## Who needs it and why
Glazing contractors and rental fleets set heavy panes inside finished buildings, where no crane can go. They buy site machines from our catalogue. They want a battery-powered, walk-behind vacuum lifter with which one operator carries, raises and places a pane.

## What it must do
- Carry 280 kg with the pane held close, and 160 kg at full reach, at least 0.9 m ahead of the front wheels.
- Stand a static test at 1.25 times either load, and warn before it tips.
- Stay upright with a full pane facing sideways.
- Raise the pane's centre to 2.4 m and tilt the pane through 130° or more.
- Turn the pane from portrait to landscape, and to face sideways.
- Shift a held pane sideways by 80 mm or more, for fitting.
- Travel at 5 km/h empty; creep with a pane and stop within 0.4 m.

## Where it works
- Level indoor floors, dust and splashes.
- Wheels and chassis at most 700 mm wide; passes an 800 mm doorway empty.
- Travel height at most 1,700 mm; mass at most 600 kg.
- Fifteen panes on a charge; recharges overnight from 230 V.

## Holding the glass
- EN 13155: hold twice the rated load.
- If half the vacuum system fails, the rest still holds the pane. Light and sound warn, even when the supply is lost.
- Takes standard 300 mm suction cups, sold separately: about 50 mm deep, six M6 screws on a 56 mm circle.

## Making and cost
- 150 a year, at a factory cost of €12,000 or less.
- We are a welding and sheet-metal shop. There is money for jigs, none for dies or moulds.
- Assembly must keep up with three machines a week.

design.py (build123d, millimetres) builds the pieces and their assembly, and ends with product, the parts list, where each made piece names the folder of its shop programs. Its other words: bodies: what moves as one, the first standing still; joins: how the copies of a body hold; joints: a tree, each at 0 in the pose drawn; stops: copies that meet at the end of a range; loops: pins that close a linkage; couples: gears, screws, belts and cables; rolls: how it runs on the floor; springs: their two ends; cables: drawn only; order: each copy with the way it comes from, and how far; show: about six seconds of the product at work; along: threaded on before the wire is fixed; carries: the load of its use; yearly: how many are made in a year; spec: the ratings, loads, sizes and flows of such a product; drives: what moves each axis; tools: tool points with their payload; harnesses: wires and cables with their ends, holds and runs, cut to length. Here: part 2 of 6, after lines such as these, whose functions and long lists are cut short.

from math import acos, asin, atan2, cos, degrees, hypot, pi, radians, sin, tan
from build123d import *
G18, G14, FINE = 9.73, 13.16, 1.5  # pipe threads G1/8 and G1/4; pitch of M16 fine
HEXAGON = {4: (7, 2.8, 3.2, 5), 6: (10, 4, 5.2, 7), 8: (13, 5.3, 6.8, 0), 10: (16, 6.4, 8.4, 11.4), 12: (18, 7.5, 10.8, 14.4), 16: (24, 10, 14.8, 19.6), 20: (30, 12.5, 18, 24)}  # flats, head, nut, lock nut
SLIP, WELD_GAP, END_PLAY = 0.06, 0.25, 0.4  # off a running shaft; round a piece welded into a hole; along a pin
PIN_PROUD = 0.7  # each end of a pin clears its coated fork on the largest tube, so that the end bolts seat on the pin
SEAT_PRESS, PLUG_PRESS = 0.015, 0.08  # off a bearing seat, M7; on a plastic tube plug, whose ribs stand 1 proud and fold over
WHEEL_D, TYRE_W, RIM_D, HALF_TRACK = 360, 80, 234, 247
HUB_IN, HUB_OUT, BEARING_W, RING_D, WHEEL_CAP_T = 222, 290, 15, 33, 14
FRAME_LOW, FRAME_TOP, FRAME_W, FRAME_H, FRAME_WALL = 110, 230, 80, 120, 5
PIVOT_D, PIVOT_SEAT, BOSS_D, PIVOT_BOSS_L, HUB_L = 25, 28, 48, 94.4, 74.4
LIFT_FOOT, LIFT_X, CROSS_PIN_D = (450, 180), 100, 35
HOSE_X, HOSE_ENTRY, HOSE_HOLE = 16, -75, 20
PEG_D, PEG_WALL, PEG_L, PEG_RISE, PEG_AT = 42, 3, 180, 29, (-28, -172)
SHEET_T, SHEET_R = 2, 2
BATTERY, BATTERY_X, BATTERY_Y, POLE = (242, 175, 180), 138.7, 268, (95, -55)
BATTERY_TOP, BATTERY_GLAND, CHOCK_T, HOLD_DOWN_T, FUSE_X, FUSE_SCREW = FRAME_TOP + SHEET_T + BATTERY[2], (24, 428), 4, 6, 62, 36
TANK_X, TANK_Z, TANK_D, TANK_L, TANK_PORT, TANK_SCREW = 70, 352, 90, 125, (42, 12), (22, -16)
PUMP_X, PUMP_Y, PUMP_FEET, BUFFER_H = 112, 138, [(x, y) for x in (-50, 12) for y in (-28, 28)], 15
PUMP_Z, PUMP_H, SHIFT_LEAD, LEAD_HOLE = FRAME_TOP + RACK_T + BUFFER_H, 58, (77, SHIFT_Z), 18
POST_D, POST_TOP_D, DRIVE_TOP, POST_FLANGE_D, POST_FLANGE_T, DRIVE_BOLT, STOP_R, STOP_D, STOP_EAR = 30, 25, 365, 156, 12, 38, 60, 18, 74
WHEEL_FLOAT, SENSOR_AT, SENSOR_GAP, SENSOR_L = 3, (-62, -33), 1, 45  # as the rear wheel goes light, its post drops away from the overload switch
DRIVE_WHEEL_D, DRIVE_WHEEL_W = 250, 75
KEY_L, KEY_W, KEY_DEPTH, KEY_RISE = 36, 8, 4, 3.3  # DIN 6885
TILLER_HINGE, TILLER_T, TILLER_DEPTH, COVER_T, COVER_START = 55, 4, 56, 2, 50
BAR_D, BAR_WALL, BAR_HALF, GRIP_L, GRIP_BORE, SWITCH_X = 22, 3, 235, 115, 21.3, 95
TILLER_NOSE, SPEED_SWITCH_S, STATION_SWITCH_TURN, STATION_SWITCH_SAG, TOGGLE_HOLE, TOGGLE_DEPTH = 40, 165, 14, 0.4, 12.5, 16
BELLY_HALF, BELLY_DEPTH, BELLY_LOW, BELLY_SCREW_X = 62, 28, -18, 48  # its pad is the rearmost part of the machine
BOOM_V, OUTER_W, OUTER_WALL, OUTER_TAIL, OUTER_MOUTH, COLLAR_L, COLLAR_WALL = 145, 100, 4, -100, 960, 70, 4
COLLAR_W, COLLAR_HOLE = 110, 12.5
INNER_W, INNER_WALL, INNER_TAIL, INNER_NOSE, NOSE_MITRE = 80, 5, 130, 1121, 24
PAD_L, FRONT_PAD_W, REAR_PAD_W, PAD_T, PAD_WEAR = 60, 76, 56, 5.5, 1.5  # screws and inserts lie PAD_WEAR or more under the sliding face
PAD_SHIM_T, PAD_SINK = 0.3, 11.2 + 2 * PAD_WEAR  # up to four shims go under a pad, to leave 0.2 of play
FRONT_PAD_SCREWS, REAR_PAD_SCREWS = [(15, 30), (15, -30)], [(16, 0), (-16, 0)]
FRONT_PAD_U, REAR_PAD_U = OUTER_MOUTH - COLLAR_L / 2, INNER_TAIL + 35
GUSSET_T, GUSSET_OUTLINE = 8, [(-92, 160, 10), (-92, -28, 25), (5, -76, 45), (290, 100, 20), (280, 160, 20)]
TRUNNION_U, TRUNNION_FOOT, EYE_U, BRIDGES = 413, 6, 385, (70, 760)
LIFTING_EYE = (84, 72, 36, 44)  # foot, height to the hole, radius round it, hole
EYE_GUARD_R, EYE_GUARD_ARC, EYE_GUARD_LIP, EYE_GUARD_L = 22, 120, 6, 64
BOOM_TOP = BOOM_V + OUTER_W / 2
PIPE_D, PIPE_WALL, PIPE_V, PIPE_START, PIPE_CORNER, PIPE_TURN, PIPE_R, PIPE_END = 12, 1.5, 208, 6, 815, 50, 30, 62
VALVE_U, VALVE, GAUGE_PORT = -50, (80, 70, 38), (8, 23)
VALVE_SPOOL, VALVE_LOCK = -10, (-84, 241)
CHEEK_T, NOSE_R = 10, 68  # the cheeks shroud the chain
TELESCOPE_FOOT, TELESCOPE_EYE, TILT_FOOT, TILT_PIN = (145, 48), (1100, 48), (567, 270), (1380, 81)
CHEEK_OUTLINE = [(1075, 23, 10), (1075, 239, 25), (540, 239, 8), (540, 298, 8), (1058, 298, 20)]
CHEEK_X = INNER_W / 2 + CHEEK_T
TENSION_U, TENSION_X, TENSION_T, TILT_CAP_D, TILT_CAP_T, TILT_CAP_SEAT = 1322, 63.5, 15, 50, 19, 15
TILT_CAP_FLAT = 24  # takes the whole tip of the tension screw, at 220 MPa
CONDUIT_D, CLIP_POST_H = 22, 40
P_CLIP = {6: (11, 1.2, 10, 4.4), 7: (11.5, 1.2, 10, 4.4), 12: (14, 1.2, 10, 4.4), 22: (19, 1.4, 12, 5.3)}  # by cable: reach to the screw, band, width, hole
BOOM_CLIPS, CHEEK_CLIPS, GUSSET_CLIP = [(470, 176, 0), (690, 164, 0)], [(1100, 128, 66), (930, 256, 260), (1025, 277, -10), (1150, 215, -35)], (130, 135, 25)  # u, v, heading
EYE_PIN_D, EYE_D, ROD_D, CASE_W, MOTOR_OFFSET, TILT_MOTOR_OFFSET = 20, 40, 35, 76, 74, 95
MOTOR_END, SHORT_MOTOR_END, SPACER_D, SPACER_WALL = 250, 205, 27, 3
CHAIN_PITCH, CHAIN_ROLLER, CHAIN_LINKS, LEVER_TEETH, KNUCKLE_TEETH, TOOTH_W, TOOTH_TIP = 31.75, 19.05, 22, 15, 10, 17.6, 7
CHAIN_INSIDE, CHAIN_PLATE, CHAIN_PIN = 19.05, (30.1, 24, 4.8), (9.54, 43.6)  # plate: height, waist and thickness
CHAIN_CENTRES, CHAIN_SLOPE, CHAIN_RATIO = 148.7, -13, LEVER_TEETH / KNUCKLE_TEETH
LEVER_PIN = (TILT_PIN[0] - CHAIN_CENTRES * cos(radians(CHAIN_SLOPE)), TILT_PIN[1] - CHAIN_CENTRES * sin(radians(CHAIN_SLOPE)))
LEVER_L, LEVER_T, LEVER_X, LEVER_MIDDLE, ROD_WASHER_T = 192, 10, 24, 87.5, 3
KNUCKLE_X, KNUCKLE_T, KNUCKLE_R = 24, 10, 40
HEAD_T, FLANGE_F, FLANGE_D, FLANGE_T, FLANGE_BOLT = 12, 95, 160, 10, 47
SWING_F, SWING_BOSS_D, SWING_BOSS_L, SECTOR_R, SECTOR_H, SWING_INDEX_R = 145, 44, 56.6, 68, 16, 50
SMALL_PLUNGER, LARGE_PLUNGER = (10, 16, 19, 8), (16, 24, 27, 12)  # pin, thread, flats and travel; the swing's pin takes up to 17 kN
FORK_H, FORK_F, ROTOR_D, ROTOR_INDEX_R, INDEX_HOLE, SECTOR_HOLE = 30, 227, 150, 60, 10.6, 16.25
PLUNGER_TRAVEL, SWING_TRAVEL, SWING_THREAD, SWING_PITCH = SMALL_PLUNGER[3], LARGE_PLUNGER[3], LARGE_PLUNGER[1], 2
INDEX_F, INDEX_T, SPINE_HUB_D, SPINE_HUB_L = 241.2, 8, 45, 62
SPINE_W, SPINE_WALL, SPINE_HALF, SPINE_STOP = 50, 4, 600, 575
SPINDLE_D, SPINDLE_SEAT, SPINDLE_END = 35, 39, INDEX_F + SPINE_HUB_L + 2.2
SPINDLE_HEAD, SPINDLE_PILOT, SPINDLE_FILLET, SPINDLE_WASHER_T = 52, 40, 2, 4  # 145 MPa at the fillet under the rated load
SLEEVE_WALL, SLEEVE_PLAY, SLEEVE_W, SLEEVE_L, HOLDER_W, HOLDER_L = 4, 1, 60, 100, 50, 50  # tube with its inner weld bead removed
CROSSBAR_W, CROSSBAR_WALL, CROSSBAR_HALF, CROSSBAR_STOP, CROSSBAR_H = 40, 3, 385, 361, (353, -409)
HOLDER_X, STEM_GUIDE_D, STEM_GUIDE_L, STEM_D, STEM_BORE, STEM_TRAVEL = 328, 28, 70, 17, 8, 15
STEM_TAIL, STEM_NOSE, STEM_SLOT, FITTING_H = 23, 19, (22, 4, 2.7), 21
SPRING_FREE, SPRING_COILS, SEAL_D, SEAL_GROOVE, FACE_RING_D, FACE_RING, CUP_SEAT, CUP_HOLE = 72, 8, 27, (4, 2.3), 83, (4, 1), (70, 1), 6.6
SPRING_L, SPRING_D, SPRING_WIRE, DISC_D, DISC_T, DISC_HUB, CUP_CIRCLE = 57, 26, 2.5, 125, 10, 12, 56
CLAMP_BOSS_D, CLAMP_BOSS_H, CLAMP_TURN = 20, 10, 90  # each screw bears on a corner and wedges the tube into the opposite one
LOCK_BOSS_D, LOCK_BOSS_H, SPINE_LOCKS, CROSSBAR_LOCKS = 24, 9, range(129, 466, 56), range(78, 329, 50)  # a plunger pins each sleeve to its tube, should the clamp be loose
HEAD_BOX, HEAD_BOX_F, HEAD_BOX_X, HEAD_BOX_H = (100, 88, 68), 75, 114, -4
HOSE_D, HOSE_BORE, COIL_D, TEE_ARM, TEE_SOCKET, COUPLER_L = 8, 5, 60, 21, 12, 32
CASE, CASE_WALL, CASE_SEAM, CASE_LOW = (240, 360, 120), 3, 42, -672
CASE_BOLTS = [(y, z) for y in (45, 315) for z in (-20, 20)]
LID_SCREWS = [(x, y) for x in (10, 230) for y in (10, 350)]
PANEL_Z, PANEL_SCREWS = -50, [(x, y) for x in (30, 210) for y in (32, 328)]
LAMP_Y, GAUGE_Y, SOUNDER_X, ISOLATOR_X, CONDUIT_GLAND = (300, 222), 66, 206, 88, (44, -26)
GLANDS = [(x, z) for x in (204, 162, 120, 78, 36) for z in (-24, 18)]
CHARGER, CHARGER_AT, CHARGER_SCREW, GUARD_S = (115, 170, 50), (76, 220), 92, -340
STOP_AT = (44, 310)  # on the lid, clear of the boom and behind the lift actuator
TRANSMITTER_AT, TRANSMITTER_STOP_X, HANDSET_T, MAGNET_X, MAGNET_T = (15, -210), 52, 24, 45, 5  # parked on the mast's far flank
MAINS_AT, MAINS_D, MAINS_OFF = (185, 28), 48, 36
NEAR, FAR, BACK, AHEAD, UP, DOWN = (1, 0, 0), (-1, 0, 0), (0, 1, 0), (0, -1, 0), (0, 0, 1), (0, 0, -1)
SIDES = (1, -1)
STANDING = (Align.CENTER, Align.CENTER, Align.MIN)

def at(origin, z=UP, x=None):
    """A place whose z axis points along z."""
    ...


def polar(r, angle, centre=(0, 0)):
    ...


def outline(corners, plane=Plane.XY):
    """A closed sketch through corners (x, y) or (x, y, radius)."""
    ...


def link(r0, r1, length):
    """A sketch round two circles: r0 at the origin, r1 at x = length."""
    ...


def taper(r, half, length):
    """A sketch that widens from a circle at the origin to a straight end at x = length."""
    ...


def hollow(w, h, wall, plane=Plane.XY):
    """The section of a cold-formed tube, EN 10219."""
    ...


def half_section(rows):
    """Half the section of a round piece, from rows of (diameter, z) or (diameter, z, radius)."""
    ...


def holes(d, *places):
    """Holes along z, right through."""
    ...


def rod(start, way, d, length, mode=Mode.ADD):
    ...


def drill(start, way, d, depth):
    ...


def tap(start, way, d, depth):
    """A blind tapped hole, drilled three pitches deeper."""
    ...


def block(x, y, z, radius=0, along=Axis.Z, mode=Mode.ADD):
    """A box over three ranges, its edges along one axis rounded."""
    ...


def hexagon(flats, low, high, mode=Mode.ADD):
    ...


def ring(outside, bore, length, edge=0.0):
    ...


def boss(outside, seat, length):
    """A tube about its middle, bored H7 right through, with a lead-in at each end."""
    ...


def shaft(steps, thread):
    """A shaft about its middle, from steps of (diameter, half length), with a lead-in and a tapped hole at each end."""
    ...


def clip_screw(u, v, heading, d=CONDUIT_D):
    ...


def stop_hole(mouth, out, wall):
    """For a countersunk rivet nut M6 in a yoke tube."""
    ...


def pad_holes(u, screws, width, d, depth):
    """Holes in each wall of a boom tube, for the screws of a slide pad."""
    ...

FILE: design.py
def make_boom_collar():
    with BuildPart() as collar:
        extrude(hollow(COLLAR_W, COLLAR_W, COLLAR_WALL, Plane.YZ), COLLAR_L / 2, both=True)
        pad_holes(0, FRONT_PAD_SCREWS, COLLAR_W, COLLAR_HOLE, COLLAR_WALL)
    return collar.part


def make_boom_cap():
    with BuildPart() as cap:
        with BuildSketch():
            RectangleRounded(OUTER_W - 3, OUTER_W - 3, 7)
        extrude(amount=4)
        holes(8, (0, -35))  # vent
    return cap.part


def make_boom_gusset():
    with BuildPart() as gusset:
        extrude(outline(GUSSET_OUTLINE), GUSSET_T)
        holes(PIVOT_D, (0, 0))
        holes(EYE_PIN_D, TELESCOPE_FOOT)
        holes(5, clip_screw(*GUSSET_CLIP))
    return gusset.part


def make_trunnion():
    shoulder, end = (LIFT_X - OUTER_W / 2 + s * (EYE_D / 2 + END_PLAY) for s in (-1, 1))
    with BuildPart() as trunnion:
        revolve(half_section([(0, 0), (70, 0), (70, TRUNNION_FOOT - 1), (68, TRUNNION_FOOT), (40, TRUNNION_FOOT), (40, shoulder - 1), (38, shoulder),
                              (EYE_PIN_D, shoulder), (EYE_PIN_D, end - 1), (EYE_PIN_D - 2, end), (0, end)]), Axis.Z)
        tap((0, 0, end), DOWN, 10, 22)
    return trunnion.part


def make_eye_guard():
    """A rolled hood over the eye of a lift rod."""
    start = 90 - EYE_GUARD_ARC / 2
    with BuildPart() as guard:
        with BuildSketch():
            with BuildLine():
                lips = []
                for r in (EYE_GUARD_R, EYE_GUARD_R + SHEET_T):
                    roll = CenterArc((0, 0), r, start, EYE_GUARD_ARC)
                    lips += [Line(roll @ k, roll @ k + (roll % k) * s * EYE_GUARD_LIP) @ 1 for k, s in zip((1, 0), SIDES)]
                Line(lips[0], lips[2])
                Line(lips[1], lips[3])
            make_face()
        extrude(amount=EYE_GUARD_L, dir=UP)
    return guard.part


def make_lifting_eye():
    foot, height, r, hole = LIFTING_EYE
    with BuildPart() as eye:
        with BuildSketch(Plane((0, height, 0), x_dir=AHEAD)):
            add(taper(r, foot / 2, height))
        extrude(amount=10)
        holes(hole, (0, height))
        holes(PIPE_D + WELD_GAP, *[(s * HOSE_X, PIPE_V - BOOM_TOP) for s in SIDES])
    return eye.part


def make_pipe_bridge():
    with BuildPart() as bridge:
        extrude(outline([(-32, 0), (32, 0), (32, 23, 8), (-32, 23, 8)]), 4)
        holes(PIPE_D + WELD_GAP, *[(s * HOSE_X, PIPE_V - BOOM_TOP) for s in SIDES])
    return bridge.part


def make_vacuum_pipe():
    knee = (PIPE_CORNER - PIPE_START, 0)
    with BuildPart() as pipe:
        with BuildLine() as path:
            FilletPolyline((0, 0), knee, polar(PIPE_END, PIPE_TURN, knee), radius=PIPE_R)
        with BuildSketch(Plane.YZ):
            Circle(PIPE_D / 2)
            Circle(PIPE_D / 2 - PIPE_WALL, mode=Mode.SUBTRACT)
        sweep(path=path.line)
    return pipe.part


def make_valve_lug():
    with BuildPart() as lug:
        block((-16, 16), (0, 72), (0, HEAD_T))
        Cylinder(16, HEAD_T, align=STANDING)
        holes(16, (0, 0))  # M16 x 1.5 for the plunger that locks the release lever
    return lug.part


def pad_blank(width, thick, hole, screws):
    with BuildPart() as part:
        block((-PAD_L / 2, PAD_L / 2), (-width / 2, width / 2), (0, thick), 3)
        holes(hole, *screws)
    return part.part


def make_front_pad():
    return pad_blank(FRONT_PAD_W, PAD_T, 6, FRONT_PAD_SCREWS)  # for knurled brass inserts M5


def make_front_shim():
    return pad_blank(FRONT_PAD_W, PAD_SHIM_T, 5.5, FRONT_PAD_SCREWS)


def make_rear_pad():
    with BuildPart() as pad:
        add(pad_blank(REAR_PAD_W, PAD_T, 5.5, REAR_PAD_SCREWS))
        with Locations(*[(*p, PAD_T) for p in REAR_PAD_SCREWS]):
            CounterSinkHole(2.75, PAD_SINK / 2, counter_sink_angle=90)
    return pad.part


def make_rear_shim():
    return pad_blank(REAR_PAD_W, PAD_SHIM_T, 5.5, REAR_PAD_SCREWS)


def make_pivot_pin():
    return shaft([(PIVOT_D - SLIP, OUTER_W / 2 + GUSSET_T + PIN_PROUD)], 12)


def make_gusset_pin():
    return shaft([(EYE_PIN_D - SLIP, OUTER_W / 2 + GUSSET_T + PIN_PROUD)], 10)


def make_gusset_spacer():
    return ring(SPACER_D, SPACER_D - 2 * SPACER_WALL, (OUTER_W - EYE_D) / 2 - 0.8)


# ---- Inner boom and tilt drive
def make_inner_boom():
    with BuildPart() as boom:
        extrude(hollow(INNER_W, INNER_W, INNER_WALL, Plane.YZ.offset(INNER_TAIL)), INNER_NOSE - INNER_TAIL + INNER_W)
        split(bisect_by=Plane((INNER_NOSE, 0, 0), z_dir=(*polar(1, 180 + NOSE_MITRE), 0)))  # clears the tilt lever
        pad_holes(REAR_PAD_U, REAR_PAD_SCREWS, INNER_W, 5, INNER_WALL)
    return boom.part


def make_cheek():
    corners = [(CHEEK_OUTLINE[k][0] - TILT_PIN[0], CHEEK_OUTLINE[k][1] - TILT_PIN[1]) for k in (-1, 0)]
    touches = [degrees(atan2(v, u) - s * acos(NOSE_R / hypot(u, v))) for (u, v), s in zip(corners, SIDES)]  # where the upper and the lower edge meet the nose
    with BuildPart() as cheek:
        with BuildSketch():
            add(outline([*CHEEK_OUTLINE, *[polar(NOSE_R, a, TILT_PIN) for a in touches]]))
            with Locations(TILT_PIN):
                Circle(NOSE_R)
                SlotCenterToCenter(5, PIVOT_D + 0.3, mode=Mode.SUBTRACT)  # take-up for the chain
        extrude(amount=CHEEK_T)
        holes(PIVOT_D, LEVER_PIN)
        holes(EYE_PIN_D, TELESCOPE_EYE, TILT_FOOT)
        holes(5, *[clip_screw(*clip) for clip in CHEEK_CLIPS])
    return cheek.part


def make_tension_lug():
    with BuildPart() as lug:
        extrude(outline([(-20, 0), (20, 0), (11, 24, 4), (-11, 24, 4)]), TENSION_T)
        holes(10, (0, TENSION_X - CHEEK_X))
    return lug.part


def make_cheek_pin():
    return shaft([(EYE_PIN_D - SLIP, CHEEK_X + PIN_PROUD)], 10)


def make_cheek_spacer():
    return ring(SPACER_D, SPACER_D - 2 * SPACER_WALL, (INNER_W - EYE_D) / 2 - 0.8)


def make_lever_pin():
    return shaft([(PIVOT_D - SLIP, CHEEK_X + PIN_PROUD)], 12)


def make_tilt_pin():
    return shaft([(PIVOT_D - SLIP, CHEEK_X + PIN_PROUD + TILT_CAP_SEAT)], 12)


def make_tilt_cap():
    with BuildPart() as cap:
        revolve(half_section([(13, TILT_CAP_SEAT), (PIVOT_D, TILT_CAP_SEAT), (PIVOT_D, 0.5), (PIVOT_D + 1, 0), (TILT_CAP_D, 0), (TILT_CAP_D, TILT_CAP_T - 1), (TILT_CAP_D - 2, TILT_CAP_T), (13, TILT_CAP_T)]), Axis.Z)
        split(bisect_by=Plane.YZ.offset(-TILT_CAP_FLAT))
    return cap.part


def make_sprocket_hub():
    return boss(BOSS_D, PIVOT_SEAT, HUB_L)


def make_lever_plate():
    with BuildPart() as plate:
        extrude(link(35, 23, LEVER_L), LEVER_T)
        holes(BOSS_D + WELD_GAP, (0, 0))
        holes(EYE_PIN_D, (LEVER_L, 0))
    return plate.part


def make_rod_pin():
    d, groove = EYE_PIN_D - SLIP, LEVER_X + LEVER_T + 0.1
    end = [(d, groove), (19, groove), (19, groove + 1.3), (d, groove + 1.3), (d, groove + 4), (d - 2, groove + 5), (0, groove + 5)]  # grooves DIN 471
    with BuildPart() as pin:
        revolve(half_section(end + [(d, -z) for d, z in end[::-1]]), Axis.Z)
    return pin.part


# ---- Head
def make_knuckle_plate():
    with BuildPart() as plate:
        Cylinder(KNUCKLE_R, KNUCKLE_T, align=STANDING)
        block((0, FLANGE_F), (-KNUCKLE_R, KNUCKLE_R), (0, KNUCKLE_T))
        holes(BOSS_D + WELD_GAP, (0, 0))
    return plate.part


def head_flange(d):
    with BuildPart() as flange:
        Cylinder(FLANGE_D / 2, FLANGE_T, align=STANDING)
        holes(d, *FLANGE_BOLTS)
    return flange.part


def make_knuckle_flange():
    return head_flange(11)


def make_swing_flange():
    return head_flange(10)


def make_box_bracket():
    root = KNUCKLE_X + KNUCKLE_T - HEAD_BOX_X
    with BuildPart() as bracket:
        extrude(outline([(root, -26), (-34, -26), (-34, -40, 4), (30, -40, 4), (30, 40, 4), (-34, 40, 4), (-34, 30), (root, 30)]), 3)
        holes(4.5, (0, 28), (0, -28))
    return bracket.part


def make_swing_sector():
    root = FLANGE_F + 2 * FLANGE_T - SWING_F
    with BuildPart() as sector:
        with BuildSketch():
            with BuildLine():
                rim = CenterArc((0, 0), SECTOR_R, -90, 180)
                Polyline(rim @ 1, (root, SECTOR_R), (root, -SECTOR_R), rim @ 0)
            make_face()
        extrude(amount=HEAD_T)
        holes(SWING_BOSS_D + WELD_GAP, (0, 0))
        holes(SECTOR_HOLE, *[polar(SWING_INDEX_R, a) for a in range(-90, 91, 45)])
    return sector.part


def make_swing_boss():
    return boss(SWING_BOSS_D, PIVOT_SEAT, SWING_BOSS_L)


def make_swing_pin():
    return shaft([(PIVOT_D - SLIP, FORK_H + HEAD_T + PIN_PROUD)], 12)


def make_fork_plate():
    with BuildPart() as plate:
        Cylinder(28, HEAD_T, align=STANDING)
        block((0, FORK_F - SWING_F), (-28, 28), (0, HEAD_T))
        holes(PIVOT_D, (0, 0))
        holes(SWING_THREAD, (SWING_INDEX_R, 0))  # M24 x 2 for the index plunger
    return plate.part


def make_fork_disc():
    with BuildPart() as disc:
        Cylinder(ROTOR_D / 2, HEAD_T, align=STANDING)
        holes(SPINDLE_PILOT + WELD_GAP, (0, 0))
        holes(16, (-ROTOR_INDEX_R, 0))  # M16 x 1.5 for the index plunger
    return disc.part


def make_spindle():
    d, end = SPINDLE_D - SLIP, SPINDLE_END - FORK_F
    head = [(0, -10), (SPINDLE_HEAD - 2, -10), (SPINDLE_HEAD, -9), (SPINDLE_HEAD, 0), (SPINDLE_PILOT, 0), (SPINDLE_PILOT, 9), (d, 9, SPINDLE_FILLET)]
    with BuildPart() as spindle:
        revolve(half_section([*head, (d, end - 1), (d - 2, end), (20, end), (20, end + 2), (16.4, end + 2), (16.4, end + 7), (20, end + 7), (20, end + 34), (16, end + 36), (0, end + 36)]), Axis.Z)
    return spindle.part


def make_spindle_washer():
    return ring(46, 21, SPINDLE_WASHER_T)


# ---- Yoke
def make_spine():
    with BuildPart() as spine:
        extrude(hollow(SPINE_W, SPINE_W, SPINE_WALL, Plane.XZ), SPINE_HALF, both=True)
        drill((SPINE_W / 2, 0, 0), FAR, SPINE_HUB_D + WELD_GAP, SPINE_W)
        for s in SIDES:
            stop_hole((SPINE_W / 2, s * SPINE_STOP, 0), NEAR, SPINE_WALL)
            for h in SPINE_LOCKS:
                drill((-SLEEVE_PLAY, s * h, -SPINE_W / 2), UP, INDEX_HOLE, SPINE_WALL)
    return spine.part


def make_spine_hub():
    return boss(SPINE_HUB_D, SPINDLE_SEAT, SPINE_HUB_L)


def make_index_disc():
    with BuildPart() as disc:
        Cylinder(ROTOR_D / 2, INDEX_T, align=STANDING)
        holes(SPINE_HUB_D + WELD_GAP, (0, 0))
        holes(INDEX_HOLE, *[polar(ROTOR_INDEX_R, a) for a in range(0, 360, 45)])
    return disc.part


def make_spine_sleeve():
    with BuildPart() as sleeve:
        extrude(hollow(SLEEVE_W, SLEEVE_W, SLEEVE_WALL, Plane.XZ), SLEEVE_L / 2, both=True)
        drill((0, 0, 0), (-1, 0, 1), 11, SLEEVE_W)
        drill((0, 0, -SLEEVE_W / 2), UP, SMALL_PLUNGER[1], SLEEVE_WALL)  # M16 x 1.5, tapped together with the lock boss
    return sleeve.part


def make_crossbar():
    with BuildPart() as bar:
        extrude(hollow(CROSSBAR_W, CROSSBAR_W, CROSSBAR_WALL), CROSSBAR_HALF, both=True)
        for s in SIDES:
            stop_hole((-CROSSBAR_W / 2, 0, s * CROSSBAR_STOP), FAR, CROSSBAR_WALL)
            for z in CROSSBAR_LOCKS:
                drill((-SLEEVE_PLAY, -CROSSBAR_W / 2, s * z), BACK, INDEX_HOLE, CROSSBAR_WALL)
    return bar.part


def make_holder_sleeve():
    with BuildPart() as sleeve:
        extrude(hollow(HOLDER_W, HOLDER_W, SLEEVE_WALL), HOLDER_L / 2, both=True)
        drill((0, 0, 0), (*polar(1, 225), 0), 11, HOLDER_W)
        drill((0, -HOLDER_W / 2, 0), BACK, SMALL_PLUNGER[1], SLEEVE_WALL)  # M16 x 1.5, tapped together with the lock boss
    return sleeve.part


def make_clamp_boss():
    return ring(CLAMP_BOSS_D, 10, CLAMP_BOSS_H, 0.5)


def make_lock_boss():
    return ring(LOCK_BOSS_D, SMALL_PLUNGER[1], LOCK_BOSS_H, 0.5)  # M16 x 1.5 for the index plunger


def make_stem_guide():
    with BuildPart() as guide:
        add(ring(STEM_GUIDE_D, STEM_D, STEM_GUIDE_L, 0.5))
        drill((0, 0, STEM_GUIDE_L / 2), BACK, 5, STEM_GUIDE_D)  # for the dog screw that keeps the stem from turning
    return guide.part


def make_stem():
    d, shoulder, seat = STEM_D - 0.1, STEM_GUIDE_L + STEM_TRAVEL, STEM_GUIDE_L + SPRING_L
    nose = seat + STEM_NOSE
    with BuildPart() as stem:
        revolve(half_section([(STEM_BORE, -STEM_TAIL), (14, -STEM_TAIL), (16, 1 - STEM_TAIL), (16, 1), (13.6, 1), (13.6, 4), (d, 4), (d, shoulder), (20, shoulder), (20, seat),
                              (13.6, seat), (13.6, seat + 3), (16, seat + 3), (16, nose - 1), (14, nose), (STEM_BORE, nose)]), Axis.Z)
        tap((0, 0, -STEM_TAIL), UP, G18, 8)
        with BuildSketch(Plane((0, STEM_D / 2, shoulder / 2), x_dir=UP, z_dir=AHEAD)):
            SlotOverall(*STEM_SLOT[:2])
        extrude(amount=STEM_SLOT[2], mode=Mode.SUBTRACT)
    return stem.part


def make_stem_spring():
    return ring(SPRING_D, SPRING_D - 2 * SPRING_WIRE, SPRING_L)


def make_cup_disc():
    """The flange for a 300 mm cup, which takes six screws M6 from behind. The cups are not fitted; at -0.65 bar each would pull 4.6 kN."""
    face = DISC_HUB + DISC_T
    floor = face - CUP_SEAT[1]

    def groove(d, z, width, depth):
        return [(d + width, z), (d + width, z - depth), (d - width, z - depth), (d - width, z)]

    front = [*groove(FACE_RING_D, face, *FACE_RING), (CUP_SEAT[0], face), (CUP_SEAT[0], floor), *groove(SEAL_D, floor, *SEAL_GROOVE), (16, floor)]  # the O-ring 24 x 3 seals inside the screws
    with BuildPart() as disc:
        revolve(half_section([(16, 0), (34, 0), (34, DISC_HUB), (DISC_D - 2, DISC_HUB), (DISC_D, DISC_HUB + 1), (DISC_D, face - 1), (DISC_D - 2, face), *front]), Axis.Z)
        holes(CUP_HOLE, *CUP_SCREWS)
    return disc.part


# ---- Standard parts
def hex_body(flats, height):
    points, edge = flats / cos(pi / 6) + 0.1, 0.062 * flats
    with BuildPart(mode=Mode.PRIVATE) as body:
        hexagon(flats, 0, height)
        revolve(half_section([(0, 0), (flats - 0.2, 0), (points, edge), (points, height - edge), (flats - 0.2, height), (0, height)]), Axis.Z, mode=Mode.INTERSECT)
    return body.part


def shank(d, length):
    revolve(half_section([(0, 0), (d, 0), (d, 0.5 - length), (d - 1, -length), (0, -length)]), Axis.Z)


def hex_bolt(d, length):
    with BuildPart() as bolt:
        add(hex_body(*HEXAGON[d][:2]))
        shank(d, length)
    return bolt.part


def cap_screw(d, length):
    head, key = {3: (5.5, 2.5), 4: (7, 3), 5: (8.5, 4), 6: (10, 5), 8: (13, 6), 10: (16, 8)}[d]
    with BuildPart() as screw:
        revolve(half_section([(0, 0), (head, 0), (head, 0.9 * d), (0.9 * head, d), (0, d)]), Axis.Z)
        shank(d, length)
        hexagon(key, 0.45 * d, d, Mode.SUBTRACT)
    return screw.part


def button_screw(d, length):
    head, key = {4: (7.6, 2.5), 5: (9.5, 3), 6: (10.5, 4), 8: (14, 5)}[d]
    with BuildPart() as screw:
        revolve(half_section([(0, 0), (head, 0), (head, 0.1 * d), (0.78 * head, 0.42 * d, 0.5 * d), (0.42 * head, 0.55 * d), (0, 0.55 * d)]), Axis.Z)
        shank(d, length)
        hexagon(key, 0.2 * d, d, Mode.SUBTRACT)
    return screw.part


def make_pad_screw():
    with BuildPart() as screw:
        revolve(half_section([(0, 0), (11.2, 0), (5, -3.1), (5, -11.5), (4, -12), (0, -12)]), Axis.Z)
        hexagon(3, -2.2, 0, Mode.SUBTRACT)
    return screw.part


def nut(d, height=None, locking=False):
    flats, _, usual, top = HEXAGON[d]
    with BuildPart() as part:
        add(hex_body(flats, height or usual))
        if locking:
            revolve(half_section([(0, usual), (0.94 * flats, usual), (0.8 * flats, top), (0, top)]), Axis.Z)
        holes(d, (0, 0))
    return part.part


def clinch_nut(d, hole, body, height):
    with BuildPart() as part:
        revolve(half_section([(d, -0.9), (hole, -0.9), (hole, 0), (body, 0), (body, height), (d, height)]), Axis.Z)
    return part.part


def make_rivet_nut():
    with BuildPart() as part:  # without the collar that folds out behind the wall
        revolve(half_section([(7.2, 0), (12, 0), (9, -1.5), (9, -16), (6, -16), (6, -9), (7.2, -9)]), Axis.Z)
    return part.part


def make_pad_insert():
    with BuildPart() as insert:
        rod((0, 0, 0), DOWN, 6, 4)
        holes(5, (0, 0))
    return insert.part


def make_dog_screw():
    with BuildPart() as screw:
        shank(5, 5.3)
        rod((0, 0, 0), DOWN, 3.5, 8)
        hexagon(2.5, -3, 0, Mode.SUBTRACT)
    return screw.part


def flanged_bush(bore, outside, length, flange):
    wall = (outside - bore) / 2
    with BuildPart() as bush:
        revolve(half_section([(bore, wall - length), (outside - 0.5, wall - length), (outside, wall - length + 0.6), (outside, 0), (flange, 0), (flange, wall), (bore, wall, 0.9 * wall)]), Axis.Z)
    return bush.part


def make_key():
    with BuildPart() as key:
        with BuildSketch():
            SlotOverall(KEY_L, KEY_W)
        extrude(amount=7)
    return key.part


def make_circlip():
    with BuildPart() as clip:
        rod((-0.5, 0, 0), UP, 23.2, 1.2)
        block((8, 13.5), (-5, 5), (0, 1.2), 1.5)
        holes(19, (0, 0))
        holes(2, (11.2, 2.8), (11.2, -2.8))
        block((0, 14), (-0.6, 0.6), (0, 1.2), mode=Mode.SUBTRACT)
    return clip.part


def tube_plug(w, wall):
    inside = (w + PLUG_PRESS) / 2 - wall
    with BuildPart() as plug:
        block((-w / 2, w / 2), (-w / 2, w / 2), (0, 5), 2 * wall)
        fillet(plug.edges().group_by(Axis.Z)[-1], 2)
        block((-inside, inside), (-inside, inside), (-17, 0), wall)
        block((2 - inside, inside - 2), (2 - inside, inside - 2), (-17, 0), 1, mode=Mode.SUBTRACT)
    return plug.part


def make_peg_plug():
    with BuildPart() as plug:
        revolve(half_section([(0, 0), (PEG_D - 10, 0), (PEG_D - 10, -15), (PEG_D - 2 * PEG_WALL + PLUG_PRESS, -15), (PEG_D - 2 * PEG_WALL + PLUG_PRESS, 0), (PEG_D, 0), (PEG_D, 5, 3), (0, 5)]), Axis.Z)
    return plug.part


def grommet(hole, bore, wall=FRAME_WALL):
    with BuildPart() as part:
        revolve(half_section([(bore, 2, 1.5), (hole + 6, 2, 1), (hole + 6, 0), (hole, 0), (hole, -wall), (hole + 3, -wall), (hole + 1, -wall - 3), (bore, -wall - 3, 1.5)]), Axis.Z)
    return part.part


def gland(thread, flats, height, cable):
    with BuildPart() as part:
        revolve(half_section([(0, -9), (thread, -9), (thread, 10), (flats - 1, 10), (flats - 1, height, 5), (0, height)]), Axis.Z)
        hexagon(flats, 0, 6.5)
        hexagon(flats, 11, height - 7)
        holes(cable, (0, 0))
    return part.part


def gland_nut(thread, flats):
    with BuildPart() as part:
        hexagon(flats, 0, 6)
        holes(thread, (0, 0))
    return part.part


def p_clip(d):
    reach, band, width, hole = P_CLIP[d]
    with BuildPart() as clip:
        rod((-width / 2, 0, d / 2 + band), NEAR, d + 2 * band, width)
        block((-width / 2, width / 2), (0, reach + width / 2), (0, 2 * band), 2)
        drill((-width / 2, 0, d / 2 + band), NEAR, d, width)
        holes(hole, (0, reach))
    return clip.part


def make_clip_post():
    with BuildPart() as post:
        hexagon(10, 0, CLIP_POST_H)
        shank(5, 8)
        drill((0, 0, CLIP_POST_H), DOWN, 5, 10)
    return post.part


def clamp_stud(stud, length):
    k = length / 78
    with BuildPart() as part:
        revolve(half_section([(k * d, k * z) for d, z in ((0, 0), (16, 0), (16, 8), (13, 8), (13, 17), (0, 17))]), Axis.Z)
        shank(10, stud)
    return part.part


def clamp_lever(length):
    k = length / 78
    with BuildPart() as lever:
        for x, z, w, h in ((0, 23, 6.8, 5.5), (24, 27, 6, 4.6), (51, 38, 7, 4.8), (78, 43, 7.5, 4.4)):
            with BuildSketch(Plane((k * x, 0, k * z), x_dir=BACK, z_dir=NEAR)):
                Ellipse(k * w, k * h)
        loft()
        revolve(half_section([[k * c for c in row] for row in ((0, 17), (13, 17), (13, 8), (22, 8), (19.5, 31, 2), (0, 31))]), Axis.Z)
    return lever.part


def plunger_body(pin, thread, flats, travel):
    with BuildPart() as body:
        shank(thread, HEAD_T)
        hexagon(flats, 0, travel)
        holes(pin + SLIP, (0, 0))
    return body.part


def plunger_pin(pin, thread, flats, travel):
    tip = -HEAD_T - travel
    knob = [(flats, travel), (flats, travel + 11, 5), (flats + 12, travel + 17, 2), (flats + 12, travel + 25, 4), (14, travel + 29), (0, travel + 29)]
    with BuildPart() as part:
        revolve(half_section([(0, tip), (pin - 1.6, tip), (pin, tip + 0.8), (pin, travel), *knob]), Axis.Z)
    return part.part


# ---- Wheels and drive unit
def make_tyre():
    w = TYRE_W / 2
    bead = [(RIM_D, w - 2), (244, w - 2), (247, w), (253, w), (256, w - 2)]
    side = [(220, w - 4), (RIM_D, w - 4), *bead, (300, w, 60), (WHEEL_D, w - 3, 12)]
    with BuildPart() as tyre:
        revolve(half_section(side + [(d, -z, *r) for d, z, *r in side[::-1]]), Axis.Z)
    return tyre.part


def make_rim():
    w, a, b = TYRE_W / 2, HUB_IN - HALF_TRACK, HUB_OUT - HALF_TRACK
    seat = 52 - SEAT_PRESS  # for bearings 6205
    hub = [(64, -8), (64, a), (seat, a), (seat, a + BEARING_W), (46, a + BEARING_W), (46, b - BEARING_W), (seat, b - BEARING_W), (seat, b), (64, b, 2), (64, 18, 4)]
    dish = [(120, 14, 10), (160, 2, 10), (194, 2, 6), (198, 22, 3), (214, 24, 3)]
    band = [(214, w - 1, 4), (RIM_D, w - 1), (RIM_D, w - 4), (220, w - 4), (220, 4 - w), (RIM_D, 4 - w), (RIM_D, 1 - w), (214, 1 - w, 4), (214, -2, 6), (160, -2)]
    with BuildPart() as rim:
        revolve(half_section(hub + dish + band), Axis.Z)
    return rim.part


def make_drive_gearbox():
    top = DRIVE_TOP - DRIVE_WHEEL_D / 2
    with BuildPart() as gearbox:
        rod((0, 0, top), DOWN, 150, 22)
        extrude(outline([(-62, -62, 55), (62, -62, 55), (45, top - 22), (-45, top - 22)], Plane.YZ.offset(42)), 42)
        extrude(outline([(42, top - 22), (-55, top - 22), (42, top - 95)], Plane.XZ), 14, both=True)
        rod((42, 0, 0), FAR, 110, 84)
        for x, y in DRIVE_BOLTS:
            drill((x, y, top), DOWN, 10, 18)
    return gearbox.part


def make_drive_motor():
    with BuildPart() as motor:
        revolve(half_section([(0, 0), (128, 0), (128, 72, 8), (92, 72), (92, 104, 5), (0, 104)]), Axis.Z)  # motor, then brake
        block((-25, 25), (55, 92), (12, 62), 4, Axis.Y)  # terminal box
    return motor.part


def make_drive_wheel():
    w = DRIVE_WHEEL_W / 2
    with BuildPart() as wheel:
        revolve(half_section([(110.1, -w - 4.4), (130, -w - 4.4), (130, -w), (DRIVE_WHEEL_D, -w, 10), (DRIVE_WHEEL_D, w, 10), (130, w), (130, w + 4.4), (110.1, w + 4.4)]), Axis.Z)
    return wheel.part


# ---- Actuators: the rear pin lies along y at the origin, and the rod points to +z
def screw_head(seat):
    rod(seat, UP, 7, 2.5)
    drill(Vector(seat) + (0, 0, 1), UP, 3, 1.5)


def actuator_motor(end, offset=MOTOR_OFFSET):
    r = CASE_W / 2
    with BuildPart() as case:
        extrude(outline([(-28, -r), (-28, r), (-offset - r, r, r - 1), (-offset - r, -r, r - 1)], Plane.XY.offset(24)), end - 24)
        fillet([e for k in (0, -1) for e in case.edges().group_by(Axis.Z)[k] if e.center().X < -29], 8)
        block((-36, 33), (-r, r), (24, 100), 6)
        block((-offset - r, 33), (-r, r), (62, 63), mode=Mode.SUBTRACT)  # the seam of the gear cover
        extrude(outline([(32, 1 - r, 5), (32, r - 1, 5), (1 - offset - r, r - 1, r - 2), (1 - offset - r, 1 - r, r - 2)], Plane.XY.offset(62)), 1)
        for s in SIDES:
            screw_head((-44, s * 22, end))
        block((-16, 16), (-EYE_D / 2, EYE_D / 2), (0, 24))
        rod((0, -EYE_D / 2, 0), BACK, EYE_D, EYE_D)
        drill((0, -r, 0), BACK, EYE_PIN_D + 0.2, CASE_W)
    return case.part


def actuator_tube(closed):
    with BuildPart() as tube:
        block((-28, 28), (-25, 25), (100, closed - 52), 7)
        for x, y in [(x, s * 25) for x in (-12, 12) for s in SIDES] + [(28, -9), (28, 9)]:
            block((x - 2, x + 2), (y - 2, y + 2), (100, closed), mode=Mode.SUBTRACT)
        holes(ROD_D + 0.3, (0, 0))
    return tube.part


def actuator_cap():
    with BuildPart() as cap:
        block((-29, 29), (-26, 26), (0, 12), 8)
        chamfer(cap.edges().group_by(Axis.Z)[-1], 2)
        holes(ROD_D + 0.1, (0, 0))
        for a in SIDES:
            for b in SIDES:
                screw_head((a * 21, b * 18, 12))
    return cap.part


def actuator_rod(closed):
    with BuildPart() as part:
        rod((0, 0, 0), DOWN, ROD_D, closed - 104)
        rod((0, -EYE_D / 2, 0), BACK, EYE_D, EYE_D)
        drill((0, -EYE_D / 2, 0), BACK, EYE_PIN_D + 0.2, EYE_D)
    return part.part


def make_shift_actuator():
    with BuildPart() as case:
        block((-30, 30), (-85, 30), (20, 70), 28)
        rod((0, -55, 70), UP, 54, 100)
        rod((0, 0, 70), UP, 42, 165)
        block((-13, 13), (-13.5, 13.5), (-13, 22), 6, Axis.Y)
        drill((0, -15, 0), BACK, 10.2, 30)
        drill((0, 0, 72), UP, 27.2, 170)
    return case.part


def make_shift_rod():
    with BuildPart() as part:
        revolve(half_section([(0, -180), (27, -180), (27, 11), (23, 13), (0, 13)]), Axis.Z)
        drill((0, -15, 0), BACK, 10.2, 30)
    return part.part


# ---- Chain and sprockets
def pitch_radius(teeth):
    return CHAIN_PITCH / 2 / sin(pi / teeth)


def chain_pins():
    """The pins in turn, with the lever's sprocket at the origin and the knuckle's along x."""
    r1, r2 = pitch_radius(LEVER_TEETH), pitch_radius(KNUCKLE_TEETH)
    a = degrees(asin((r1 - r2) / CHAIN_CENTRES))
    run, wrap, small = CHAIN_CENTRES * cos(radians(a)) / CHAIN_PITCH, KNUCKLE_TEETH * (0.5 - a / 180), (CHAIN_CENTRES, 0)
    pins = []
    for s in range(CHAIN_LINKS):
        if s < run:
            pins.append(polar(s * CHAIN_PITCH, -a, polar(r1, 90 - a)))
        elif s < run + wrap:
            pins.append(polar(r2, 90 - a - (s - run) * 360 / KNUCKLE_TEETH, small))
        elif s < 2 * run + wrap:
            pins.append(polar((s - run - wrap) * CHAIN_PITCH, 180 + a, polar(r2, a - 90, small)))
        else:
            pins.append(polar(r1, a - 90 - (s - 2 * run - wrap) * 360 / LEVER_TEETH))
    return [Vector(p) for p in pins]


def make_tilt_chain():
    pins, (height, waist, thick) = chain_pins(), CHAIN_PLATE
    with BuildSketch() as plate:
        SlotCenterToCenter(CHAIN_PITCH, height)
        with Locations(*[(0, s * (waist + CHAIN_PITCH) / 2) for s in SIDES]):
            Circle(CHAIN_PITCH / 2, mode=Mode.SUBTRACT)
    with BuildPart() as chain:
        for k, (p, q) in enumerate(zip(pins, pins[1:] + pins[:1])):
            inside = CHAIN_INSIDE / 2 + (thick + 0.2) * (k % 2)
            extrude([(Plane((p + q) / 2, x_dir=q - p).offset(z) * plate.sketch).face() for z in (inside, -inside - thick)], thick)
        with Locations(*pins):
            Cylinder(CHAIN_ROLLER / 2, CHAIN_INSIDE)
            Cylinder(CHAIN_PIN[0] / 2, CHAIN_PIN[1])
    return chain.part


def sprocket(teeth):
    p, seat = pitch_radius(teeth), 0.505 * CHAIN_ROLLER + 0.1
    tip, spread = 2 * (p + TOOTH_TIP), 65 - 45 / teeth
    flank = polar(seat, 180 - spread, (p, 0))
    crest = polar(CHAIN_ROLLER, 90 - spread + 8, flank)
    with BuildSketch() as gap:
        with BuildLine():
            ThreePointArc(flank, (p - seat, 0), (flank[0], -flank[1]))
            Polyline((flank[0], -flank[1]), (crest[0], -crest[1]), crest, flank)
        make_face()
    side = [(BOSS_D + WELD_GAP, TOOTH_W / 2), (tip - CHAIN_PITCH, TOOTH_W / 2), (tip, TOOTH_W / 2 - 3)]
    with BuildPart() as part:
        revolve(half_section(side + [(d, -z) for d, z in side[::-1]]), Axis.Z)
        with BuildSketch():
            with PolarLocations(0, teeth):
                add(gap.sketch)
        extrude(amount=TOOTH_W, both=True, mode=Mode.SUBTRACT)
    return part.part


# ---- Vacuum parts
def make_reservoir():
    with BuildPart() as tank:
        rod((-TANK_L / 2, -50, 0), NEAR, TANK_D, TANK_L)
        fillet(tank.edges().filter_by(GeomType.CIRCLE), 10)
        block((-54, 54), (-20, 0), (-24, 24))
        drill((4 - TANK_L / 2, -50, 0), NEAR, TANK_D - 8, TANK_L - 8)
        for k in (-1, 0, 1):
            rod((k * TANK_PORT[0], 0, TANK_PORT[1]), BACK, 20, 5)
            drill((k * TANK_PORT[0], 5, TANK_PORT[1]), AHEAD, G14, 25)
        for s in SIDES:
            drill((s * TANK_SCREW[0], 0, TANK_SCREW[1]), AHEAD, 6, 9)
    return tank.part


def make_vacuum_pump():
    with BuildPart() as pump:
        block((-58, 22), (-34, 34), (0, 3), 5)
        block((-22, 22), (-21, 21), (3, PUMP_H - 18), 4)
        block((-26, 26), (-22, 22), (PUMP_H - 18, PUMP_H), 6)
        rod((-22, 0, 34), FAR, 46, 58)
        drill((0, 0, PUMP_H), DOWN, G18, 10)  # inlet
        drill((26, 0, PUMP_H - 9), FAR, 5, 12)  # exhaust
        holes(4.5, *PUMP_FEET)
    return pump.part


def make_pump_buffer():
    with BuildPart() as buffer:
        Cylinder(7.5, BUFFER_H, align=STANDING)
        shank(4, 10)
        drill((0, 0, BUFFER_H), DOWN, 4, 6.5)
    return buffer.part


def fitting(thread, flats, body, height, bore):
    with BuildPart() as part:
        shank(thread, 6)
        hexagon(flats, 0, 6)
        revolve(half_section([(0, 6), (body, 6), (body, height - 3, 1), (body - 3, height - 3), (body - 3, height), (0, height)]), Axis.Z)
        if bore:
            holes(bore, (0, 0))
    return part.part

def make_hand_valve():
    l, w, h = VALVE
    with BuildPart() as valve:
        block((-l / 2, l / 2), (0, h), (-w / 2, w / 2), 3, Axis.X)
        for s in SIDES:
            rod((-l / 2, PIPE_V - BOOM_TOP, s * HOSE_X), FAR, 17, 22)
            drill((l / 2, PIPE_V - BOOM_TOP, s * HOSE_X), FAR, 8, l + 22)
            drill((l / 2, PIPE_V - BOOM_TOP, s * HOSE_X), FAR, G14, 9)
            drill((*GAUGE_PORT, s * w / 2), (0, 0, -s), G18, 10)
            drill((*GAUGE_PORT, s * w / 2), (0, 0, -s), 4, w / 2 - HOSE_X + 2)  # the gauge sees the pads' side of the spool
            drill((*GAUGE_PORT, s * HOSE_X), AHEAD, 3, 10)
            drill((20, h, s * 29), AHEAD, 4.5, h)
            drill((20, h, s * 29), AHEAD, 8, h - 31)
        drill((VALVE_SPOOL, h, 0), AHEAD, 14.1, 20)
    return valve.part


def make_pipe_union():
    floor = PIPE_START - VALVE_U - VALVE[0] / 2
    with BuildPart() as union:
        shank(G14, 7)
        hexagon(19, 0, 6)
        Cylinder(8, 12, align=STANDING)
        hexagon(19, 12, 28)
        holes(8, (0, 0))
        drill((0, 0, floor), UP, PIPE_D, 28)
    return union.part


def make_valve_lever():
    catch, reach = VALVE_LOCK[0] - VALVE_U - VALVE_SPOOL + SMALL_PLUNGER[0] / 2 + 0.3, OUTER_W / 2 - 1.5
    with BuildPart() as lever:
        rod((0, 0, -20), UP, 14, 34)
        extrude(outline([(5, 0), (catch + 8, reach), (catch, reach), (catch, reach - 10), (-6, 0)], Plane.XY.offset(5)), 6)  # the finger that the lock pin bars
        rod((0, 0, 8), FAR, 7, 62)
        with Locations((-68, 0, 8)):
            Sphere(12)
    return lever.part


def make_vacuum_gauge():
    with BuildPart() as gauge:
        revolve(half_section([(0, -8), (G18, -8), (G18, 0), (14, 0), (14, 4), (40, 4, 2), (40, 24, 1), (36, 24), (36, 22), (0, 22)]), Axis.Z)
        for a in range(-45, 226, 27):
            with Locations(Rot(0, 0, a)):
                block((13, 17), (-0.3, 0.3), (21.6, 22), mode=Mode.SUBTRACT)
        block((-0.5, 0.5), (-3, 12), (22, 22.6))
    return gauge.part


def make_hose_coupler():
    socket = [(HOSE_D, COUPLER_L), (HOSE_D, COUPLER_L - TEE_SOCKET), (6, COUPLER_L - TEE_SOCKET)]
    with BuildPart() as coupler:
        revolve(half_section([(PIPE_D, -10), (18, -10), (18, 4), (22, 4), (22, 22, 1), (14, 22), (14, COUPLER_L), *socket, (6, 0), (PIPE_D, 0)]), Axis.Z)
    return coupler.part


def make_hose_tee():
    with BuildPart() as tee:
        rod((-TEE_ARM, 0, 0), NEAR, 14, 2 * TEE_ARM)
        rod((0, 0, 0), UP, 13, TEE_ARM)
        drill((-TEE_ARM, 0, 0), NEAR, 6, 2 * TEE_ARM)
        drill((0, 0, 0), UP, HOSE_BORE, TEE_ARM)
        drill((0, 0, TEE_ARM), DOWN, HOSE_D, TEE_SOCKET)
    return tee.part


# ---- Electric parts
def stud(foot, way, d):
    """A terminal stud with its nut, over the room for the ring terminals."""
    rod(foot, way, d, 1.5 * d + 4)
    rod(Vector(foot) + Vector(way) * 4, way, 1.7 * d, 0.8 * d)


def make_battery():
    l, w, h = BATTERY
    with BuildPart() as battery:
        block((-l / 2 + 2, l / 2 - 2), (-w / 2 + 2, w / 2 - 2), (0, h - 22), 6)
        block((-l / 2, l / 2), (-w / 2, w / 2), (h - 22, h), 8)
        for s in SIDES:
            rod((s * POLE[0], POLE[1], h), UP, 18, 5)
            stud((s * POLE[0], POLE[1], h + 5), UP, 6)
    return battery.part


def make_main_fuse():
    with BuildPart() as fuse:
        block((-42, 42), (-13, 13), (0, 3), 4)
        block((-30, 30), (-13, 13), (3, 10), 3)
        block((-9, 9), (-7, 7), (10, 18), 1)
        block((0, 30), (8, 42), (0, 10), 3)  # two blade ways on the battery's side
        for x in (8, 22):
            block((x - 2.5, x + 2.5), (18, 36), (10, 20))
        for s in SIDES:
            stud((s * 20, 0, 10), UP, 6)
        holes(4.5, (FUSE_SCREW, 0), (-FUSE_SCREW, 0))
    return fuse.part


def make_control_box():
    (l, h, w), t = CASE, CASE_WALL
    with BuildPart() as box:
        block((0, l), (0, h), (-w / 2, CASE_SEAM), 8)
        block((t, l - t), (t, h - t), (t - w / 2, CASE_SEAM), 5, mode=Mode.SUBTRACT)
        for x, y in LID_SCREWS:
            rod((x, y, t - w / 2), UP, 16, CASE_SEAM + w / 2 - t)
            rod((x, y, CASE_SEAM), UP, 12, w / 2 - t - CASE_SEAM)
            drill((x, y, w / 2 - t), DOWN, 4, 14)
        for x, y in PANEL_SCREWS + CHARGER_SCREWS:
            rod((x, y, PANEL_Z - SHEET_T), DOWN, 12, 6)
        for x, y in PANEL_SCREWS:
            drill((x, y, PANEL_Z - SHEET_T), DOWN, 4, 7.2)
        for x, y in CHARGER_SCREWS:
            drill((x, y, -w / 2), UP, 4, 7.2)
        for y, z in CASE_BOLTS:
            drill((0, y, z), NEAR, 6.6, t)
        for x, z in GLANDS:
            drill((x, 0, z), BACK, 20.2, t)
        for x, z, d in ((SOUNDER_X, 0, 22.3), (ISOLATOR_X, 0, 22.3), (*CONDUIT_GLAND, 32.2)):
            drill((x, h, z), AHEAD, d, t)
        for y in LAMP_Y:
            drill((l, y, 0), FAR, 22.3, t)
        block((l - t, l), (GAUGE_Y - 23, GAUGE_Y + 23), (-2, 22), mode=Mode.SUBTRACT)
    return box.part


def make_control_lid():
    (l, h, w), t = CASE, CASE_WALL
    with BuildPart() as lid:
        block((0, l), (0, h), (CASE_SEAM, w / 2), 8)
        fillet(lid.edges().group_by(Axis.Z)[-1], 2)
        block((t, l - t), (t, h - t), (CASE_SEAM, w / 2 - t), 5, mode=Mode.SUBTRACT)
        holes(4.5, *LID_SCREWS)  # hexagon heads, which a spanner reaches behind the weights
        holes(22.3, STOP_AT)
    return lid.part


def make_emergency_stop():
    with BuildPart() as button:
        revolve(half_section([(0, -28), (20, -28), (20, -14), (22, -14), (22, 0), (29.5, 0), (29.5, 11), (20, 11), (20, 20), (40, 22, 2), (40, 37, 6), (0, 39)]), Axis.Z)
    return button.part


def make_sounder():
    with BuildPart() as sounder:
        revolve(half_section([(0, -40), (20, -40), (20, -14), (22, -14), (22, 0), (30, 0), (30, 7), (28, 7), (28, 24, 2), (16, 24), (14, 22), (0, 22)]), Axis.Z)
    return sounder.part


def make_signal_lamp():
    with BuildPart() as lamp:
        revolve(half_section([(0, -28), (20, -28), (20, -14), (22, -14), (22, 0), (30, 0), (30, 5), (27, 5), (27, 14, 5), (0, 15)]), Axis.Z)
    return lamp.part


def make_isolator():
    with BuildPart() as switch:
        revolve(half_section([(0, -30), (46, -30), (46, -CASE_WALL), (22, -CASE_WALL), (22, 9), (10, 9), (10, 0), (0, 0)]), Axis.Z)
        for s in SIDES:
            stud((s * 13, 0, -30), DOWN, 6)
    return switch.part


def make_isolator_key():
    with BuildPart() as key:
        rod((0, 0, 0), UP, 10, 16)
        block((-20, 20), (-4, 4), (14, 28), 3, Axis.Y)
    return key.part


def make_mains_plug():
    with BuildPart() as plug:  # IEC 60309, 16 A, 2P+E
        revolve(half_section([(0, 50), (26, 50, 3), (30, 32), (36, 30), (MAINS_D, 14, 8), (MAINS_D, -40), (58, -44, 2), (58, -54), (43.5, -54), (43.5, -91), (38, -91), (38, -54), (0, -54)]), Axis.Z)
        for angle, d in ((270, 7), (30, 5), (150, 5)):
            rod((*polar(8.75, angle), -54), DOWN, d, 36)
        block((-2.5, 2.5), (-25, -20), (-80, -54), 1)
    return plug.part


def make_plug_clip():
    with BuildPart() as clip:
        rod((0, -8, MAINS_OFF), BACK, MAINS_D + 3, 16)
        block((-9, 9), (-8, 8), (0, MAINS_OFF - MAINS_D / 2 + 2))
        drill((0, -8, MAINS_OFF), BACK, MAINS_D, 16)
        block((-30, 30), (-8, 8), (MAINS_OFF + 6, 2 * MAINS_OFF), mode=Mode.SUBTRACT)
        drill((0, 0, 3), UP, 8, MAINS_OFF)
        holes(4.5, (0, 0))
    return clip.part


def make_battery_gauge():
    with BuildPart() as gauge:
        block((-29, 29), (-16, 16), (0, 5), 3)
        block((-23, 23), (-12, 12), (-20, 0))
        for k in range(-4, 5):
            block((4.4 * k - 1.5, 4.4 * k + 1.5), (-5, 5), (4.5, 5), mode=Mode.SUBTRACT)
    return gauge.part


def make_traction_controller():
    with BuildPart() as controller:
        block((-62, 62), (-35, 35), (0, 3), 4)
        block((-50, 50), (-35, 35), (3, 30), 4)
        for x in (-36, -12, 12, 36):
            stud((x, -20, 30), UP, 6)
        block((-30, -10), (16, 26), (30, 36))
        holes(4.5, (56, 0), (-56, 0))
    return controller.part


def make_contactor():
    with BuildPart() as contactor:
        block((-38, 38), (-12, 12), (0, 3), 4)
        block((-26, 26), (-19, 19), (3, 36), 4)
        for s in SIDES:
            stud((s * 14, 0, 36), UP, 6)
        holes(4.5, (32, 0), (-32, 0))
    return contactor.part


def make_fuse_block():
    with BuildPart() as fuses:
        block((-46, 46), (-12, 12), (0, 3), 4)
        block((-35, 35), (-21, 21), (3, 20), 3)
        for x in (-13.5, -4.5, 4.5, 13.5):
            block((x - 2.5, x + 2.5), (-9, 9), (20, 30))
        for s in SIDES:
            stud((s * 28, 0, 20), UP, 6)
        holes(4.5, (41, 0), (-41, 0))
    return fuses.part


def make_charger():
    l, h, w = CHARGER
    with BuildPart() as charger:
        block((-l / 2, l / 2), (-h / 2, h / 2), (0, w), 8, Axis.Y)
        block((-20, 20), (-CHARGER_SCREW - 7, CHARGER_SCREW + 7), (0, 3), 4)
        for k in range(-7, 8):
            block((-l / 2, l / 2), (10 * k - 2, 10 * k + 2), (w - 4, w), mode=Mode.SUBTRACT)
        holes(4.5, (0, CHARGER_SCREW), (0, -CHARGER_SCREW))
    return charger.part


def make_overload_switch():
    return ring(12, 0, SENSOR_L, 0.5)


def make_head_box():
    l, h, w = HEAD_BOX
    with BuildPart() as box:
        block((-l, 0), (-h / 2, h / 2), (-w / 2, w / 2), 5)
        fillet(box.edges().group_by(Axis.Z)[0], 2)
        extrude(hollow(l + 4, h + 4, 3, Plane((-l / 2, 0, 14 - w / 2))), 1, mode=Mode.SUBTRACT)  # the lid's seam
        block((-82, -46), (20, 30), (-w / 2, 1 - w / 2), 3, mode=Mode.SUBTRACT)  # the window of its lamps
        for s in SIDES:
            drill((0, s * 28, 0), FAR, 4, 8)
    return box.part


def make_grip():
    with BuildPart() as grip:
        revolve(half_section([(0, 0), (GRIP_BORE, 0), (GRIP_BORE, -GRIP_L), (42, -GRIP_L), (42, 5 - GRIP_L), (31, 8 - GRIP_L), (34, -GRIP_L / 2, 200), (31, -8), (35, -5), (35, 5, 4), (0, 5)]), Axis.Z)
    return grip.part


def bar_housing():
    with BuildPart() as case:
        block((-30, 30), (-40, 28), (-23, 23), 18)
        fillet(case.edges().group_by(Axis.Z)[0] + case.edges().group_by(Axis.Z)[-1], 4)
        holes(BAR_D, (0, 0))
    return case.part


def make_stop_button():
    with BuildPart() as button:
        revolve(half_section([(0, -6), (22, -6), (22, -3), (18, -3), (18, 7), (32, 9, 2), (32, 19, 4), (0, 21)]), Axis.Z)
    return button.part


def make_stop_housing():
    with BuildPart() as case:
        add(bar_housing())
        add(at((0, 28, 0), BACK) * make_stop_button(), mode=Mode.SUBTRACT)
    return case.part


def make_throttle():
    with BuildPart() as switch:
        add(bar_housing())
        block((-8, 8), (28, 35), (-10, 10), 3)
        block((30, 42), (-18, 6), (-14, 14), 4)
    return switch.part


def make_belly_switch():
    with BuildPart() as switch:
        block((-30, 22), (-BELLY_HALF, BELLY_HALF), (0, BELLY_DEPTH), 8)
        rod((BELLY_LOW, 0, 0), DOWN, 10, 8)
        for s in SIDES:
            drill((BELLY_LOW, s * BELLY_SCREW_X, 0), UP, 4, 10)
    return switch.part


def make_belly_pad():
    with BuildPart() as pad:
        block((-36, 28), (-BELLY_HALF - 6, BELLY_HALF + 6), (BELLY_DEPTH, 2 * BELLY_DEPTH), 16)
        fillet(pad.edges().group_by(Axis.Z)[-1], 12)
    return pad.part


def make_toggle_switch():
    with BuildPart() as switch:
        block((-14, 14), (-8, 8), (-TOGGLE_DEPTH - COVER_T, -COVER_T), 2)
        rod((0, 0, -COVER_T), UP, 12, 11)
        rod((0, 0, 7), (0.15, 0, 1), 5, 18)
    return switch.part


def handset(rows):
    with BuildPart() as case:
        block((-75, 75), (-28, 28), (0, HANDSET_T), 12)
        fillet(case.edges().group_by(Axis.Z)[-1], 4)
        for x in rows:
            for s in SIDES:
                rod((x, s * 12, HANDSET_T), UP, 16, 2)
    return case.part


def make_hand_control():
    with BuildPart() as control:
        add(handset((-40, -12, 16, 44)))
        for s in SIDES:
            drill((38, s * 12, 0), UP, 4, 8)
    return control.part
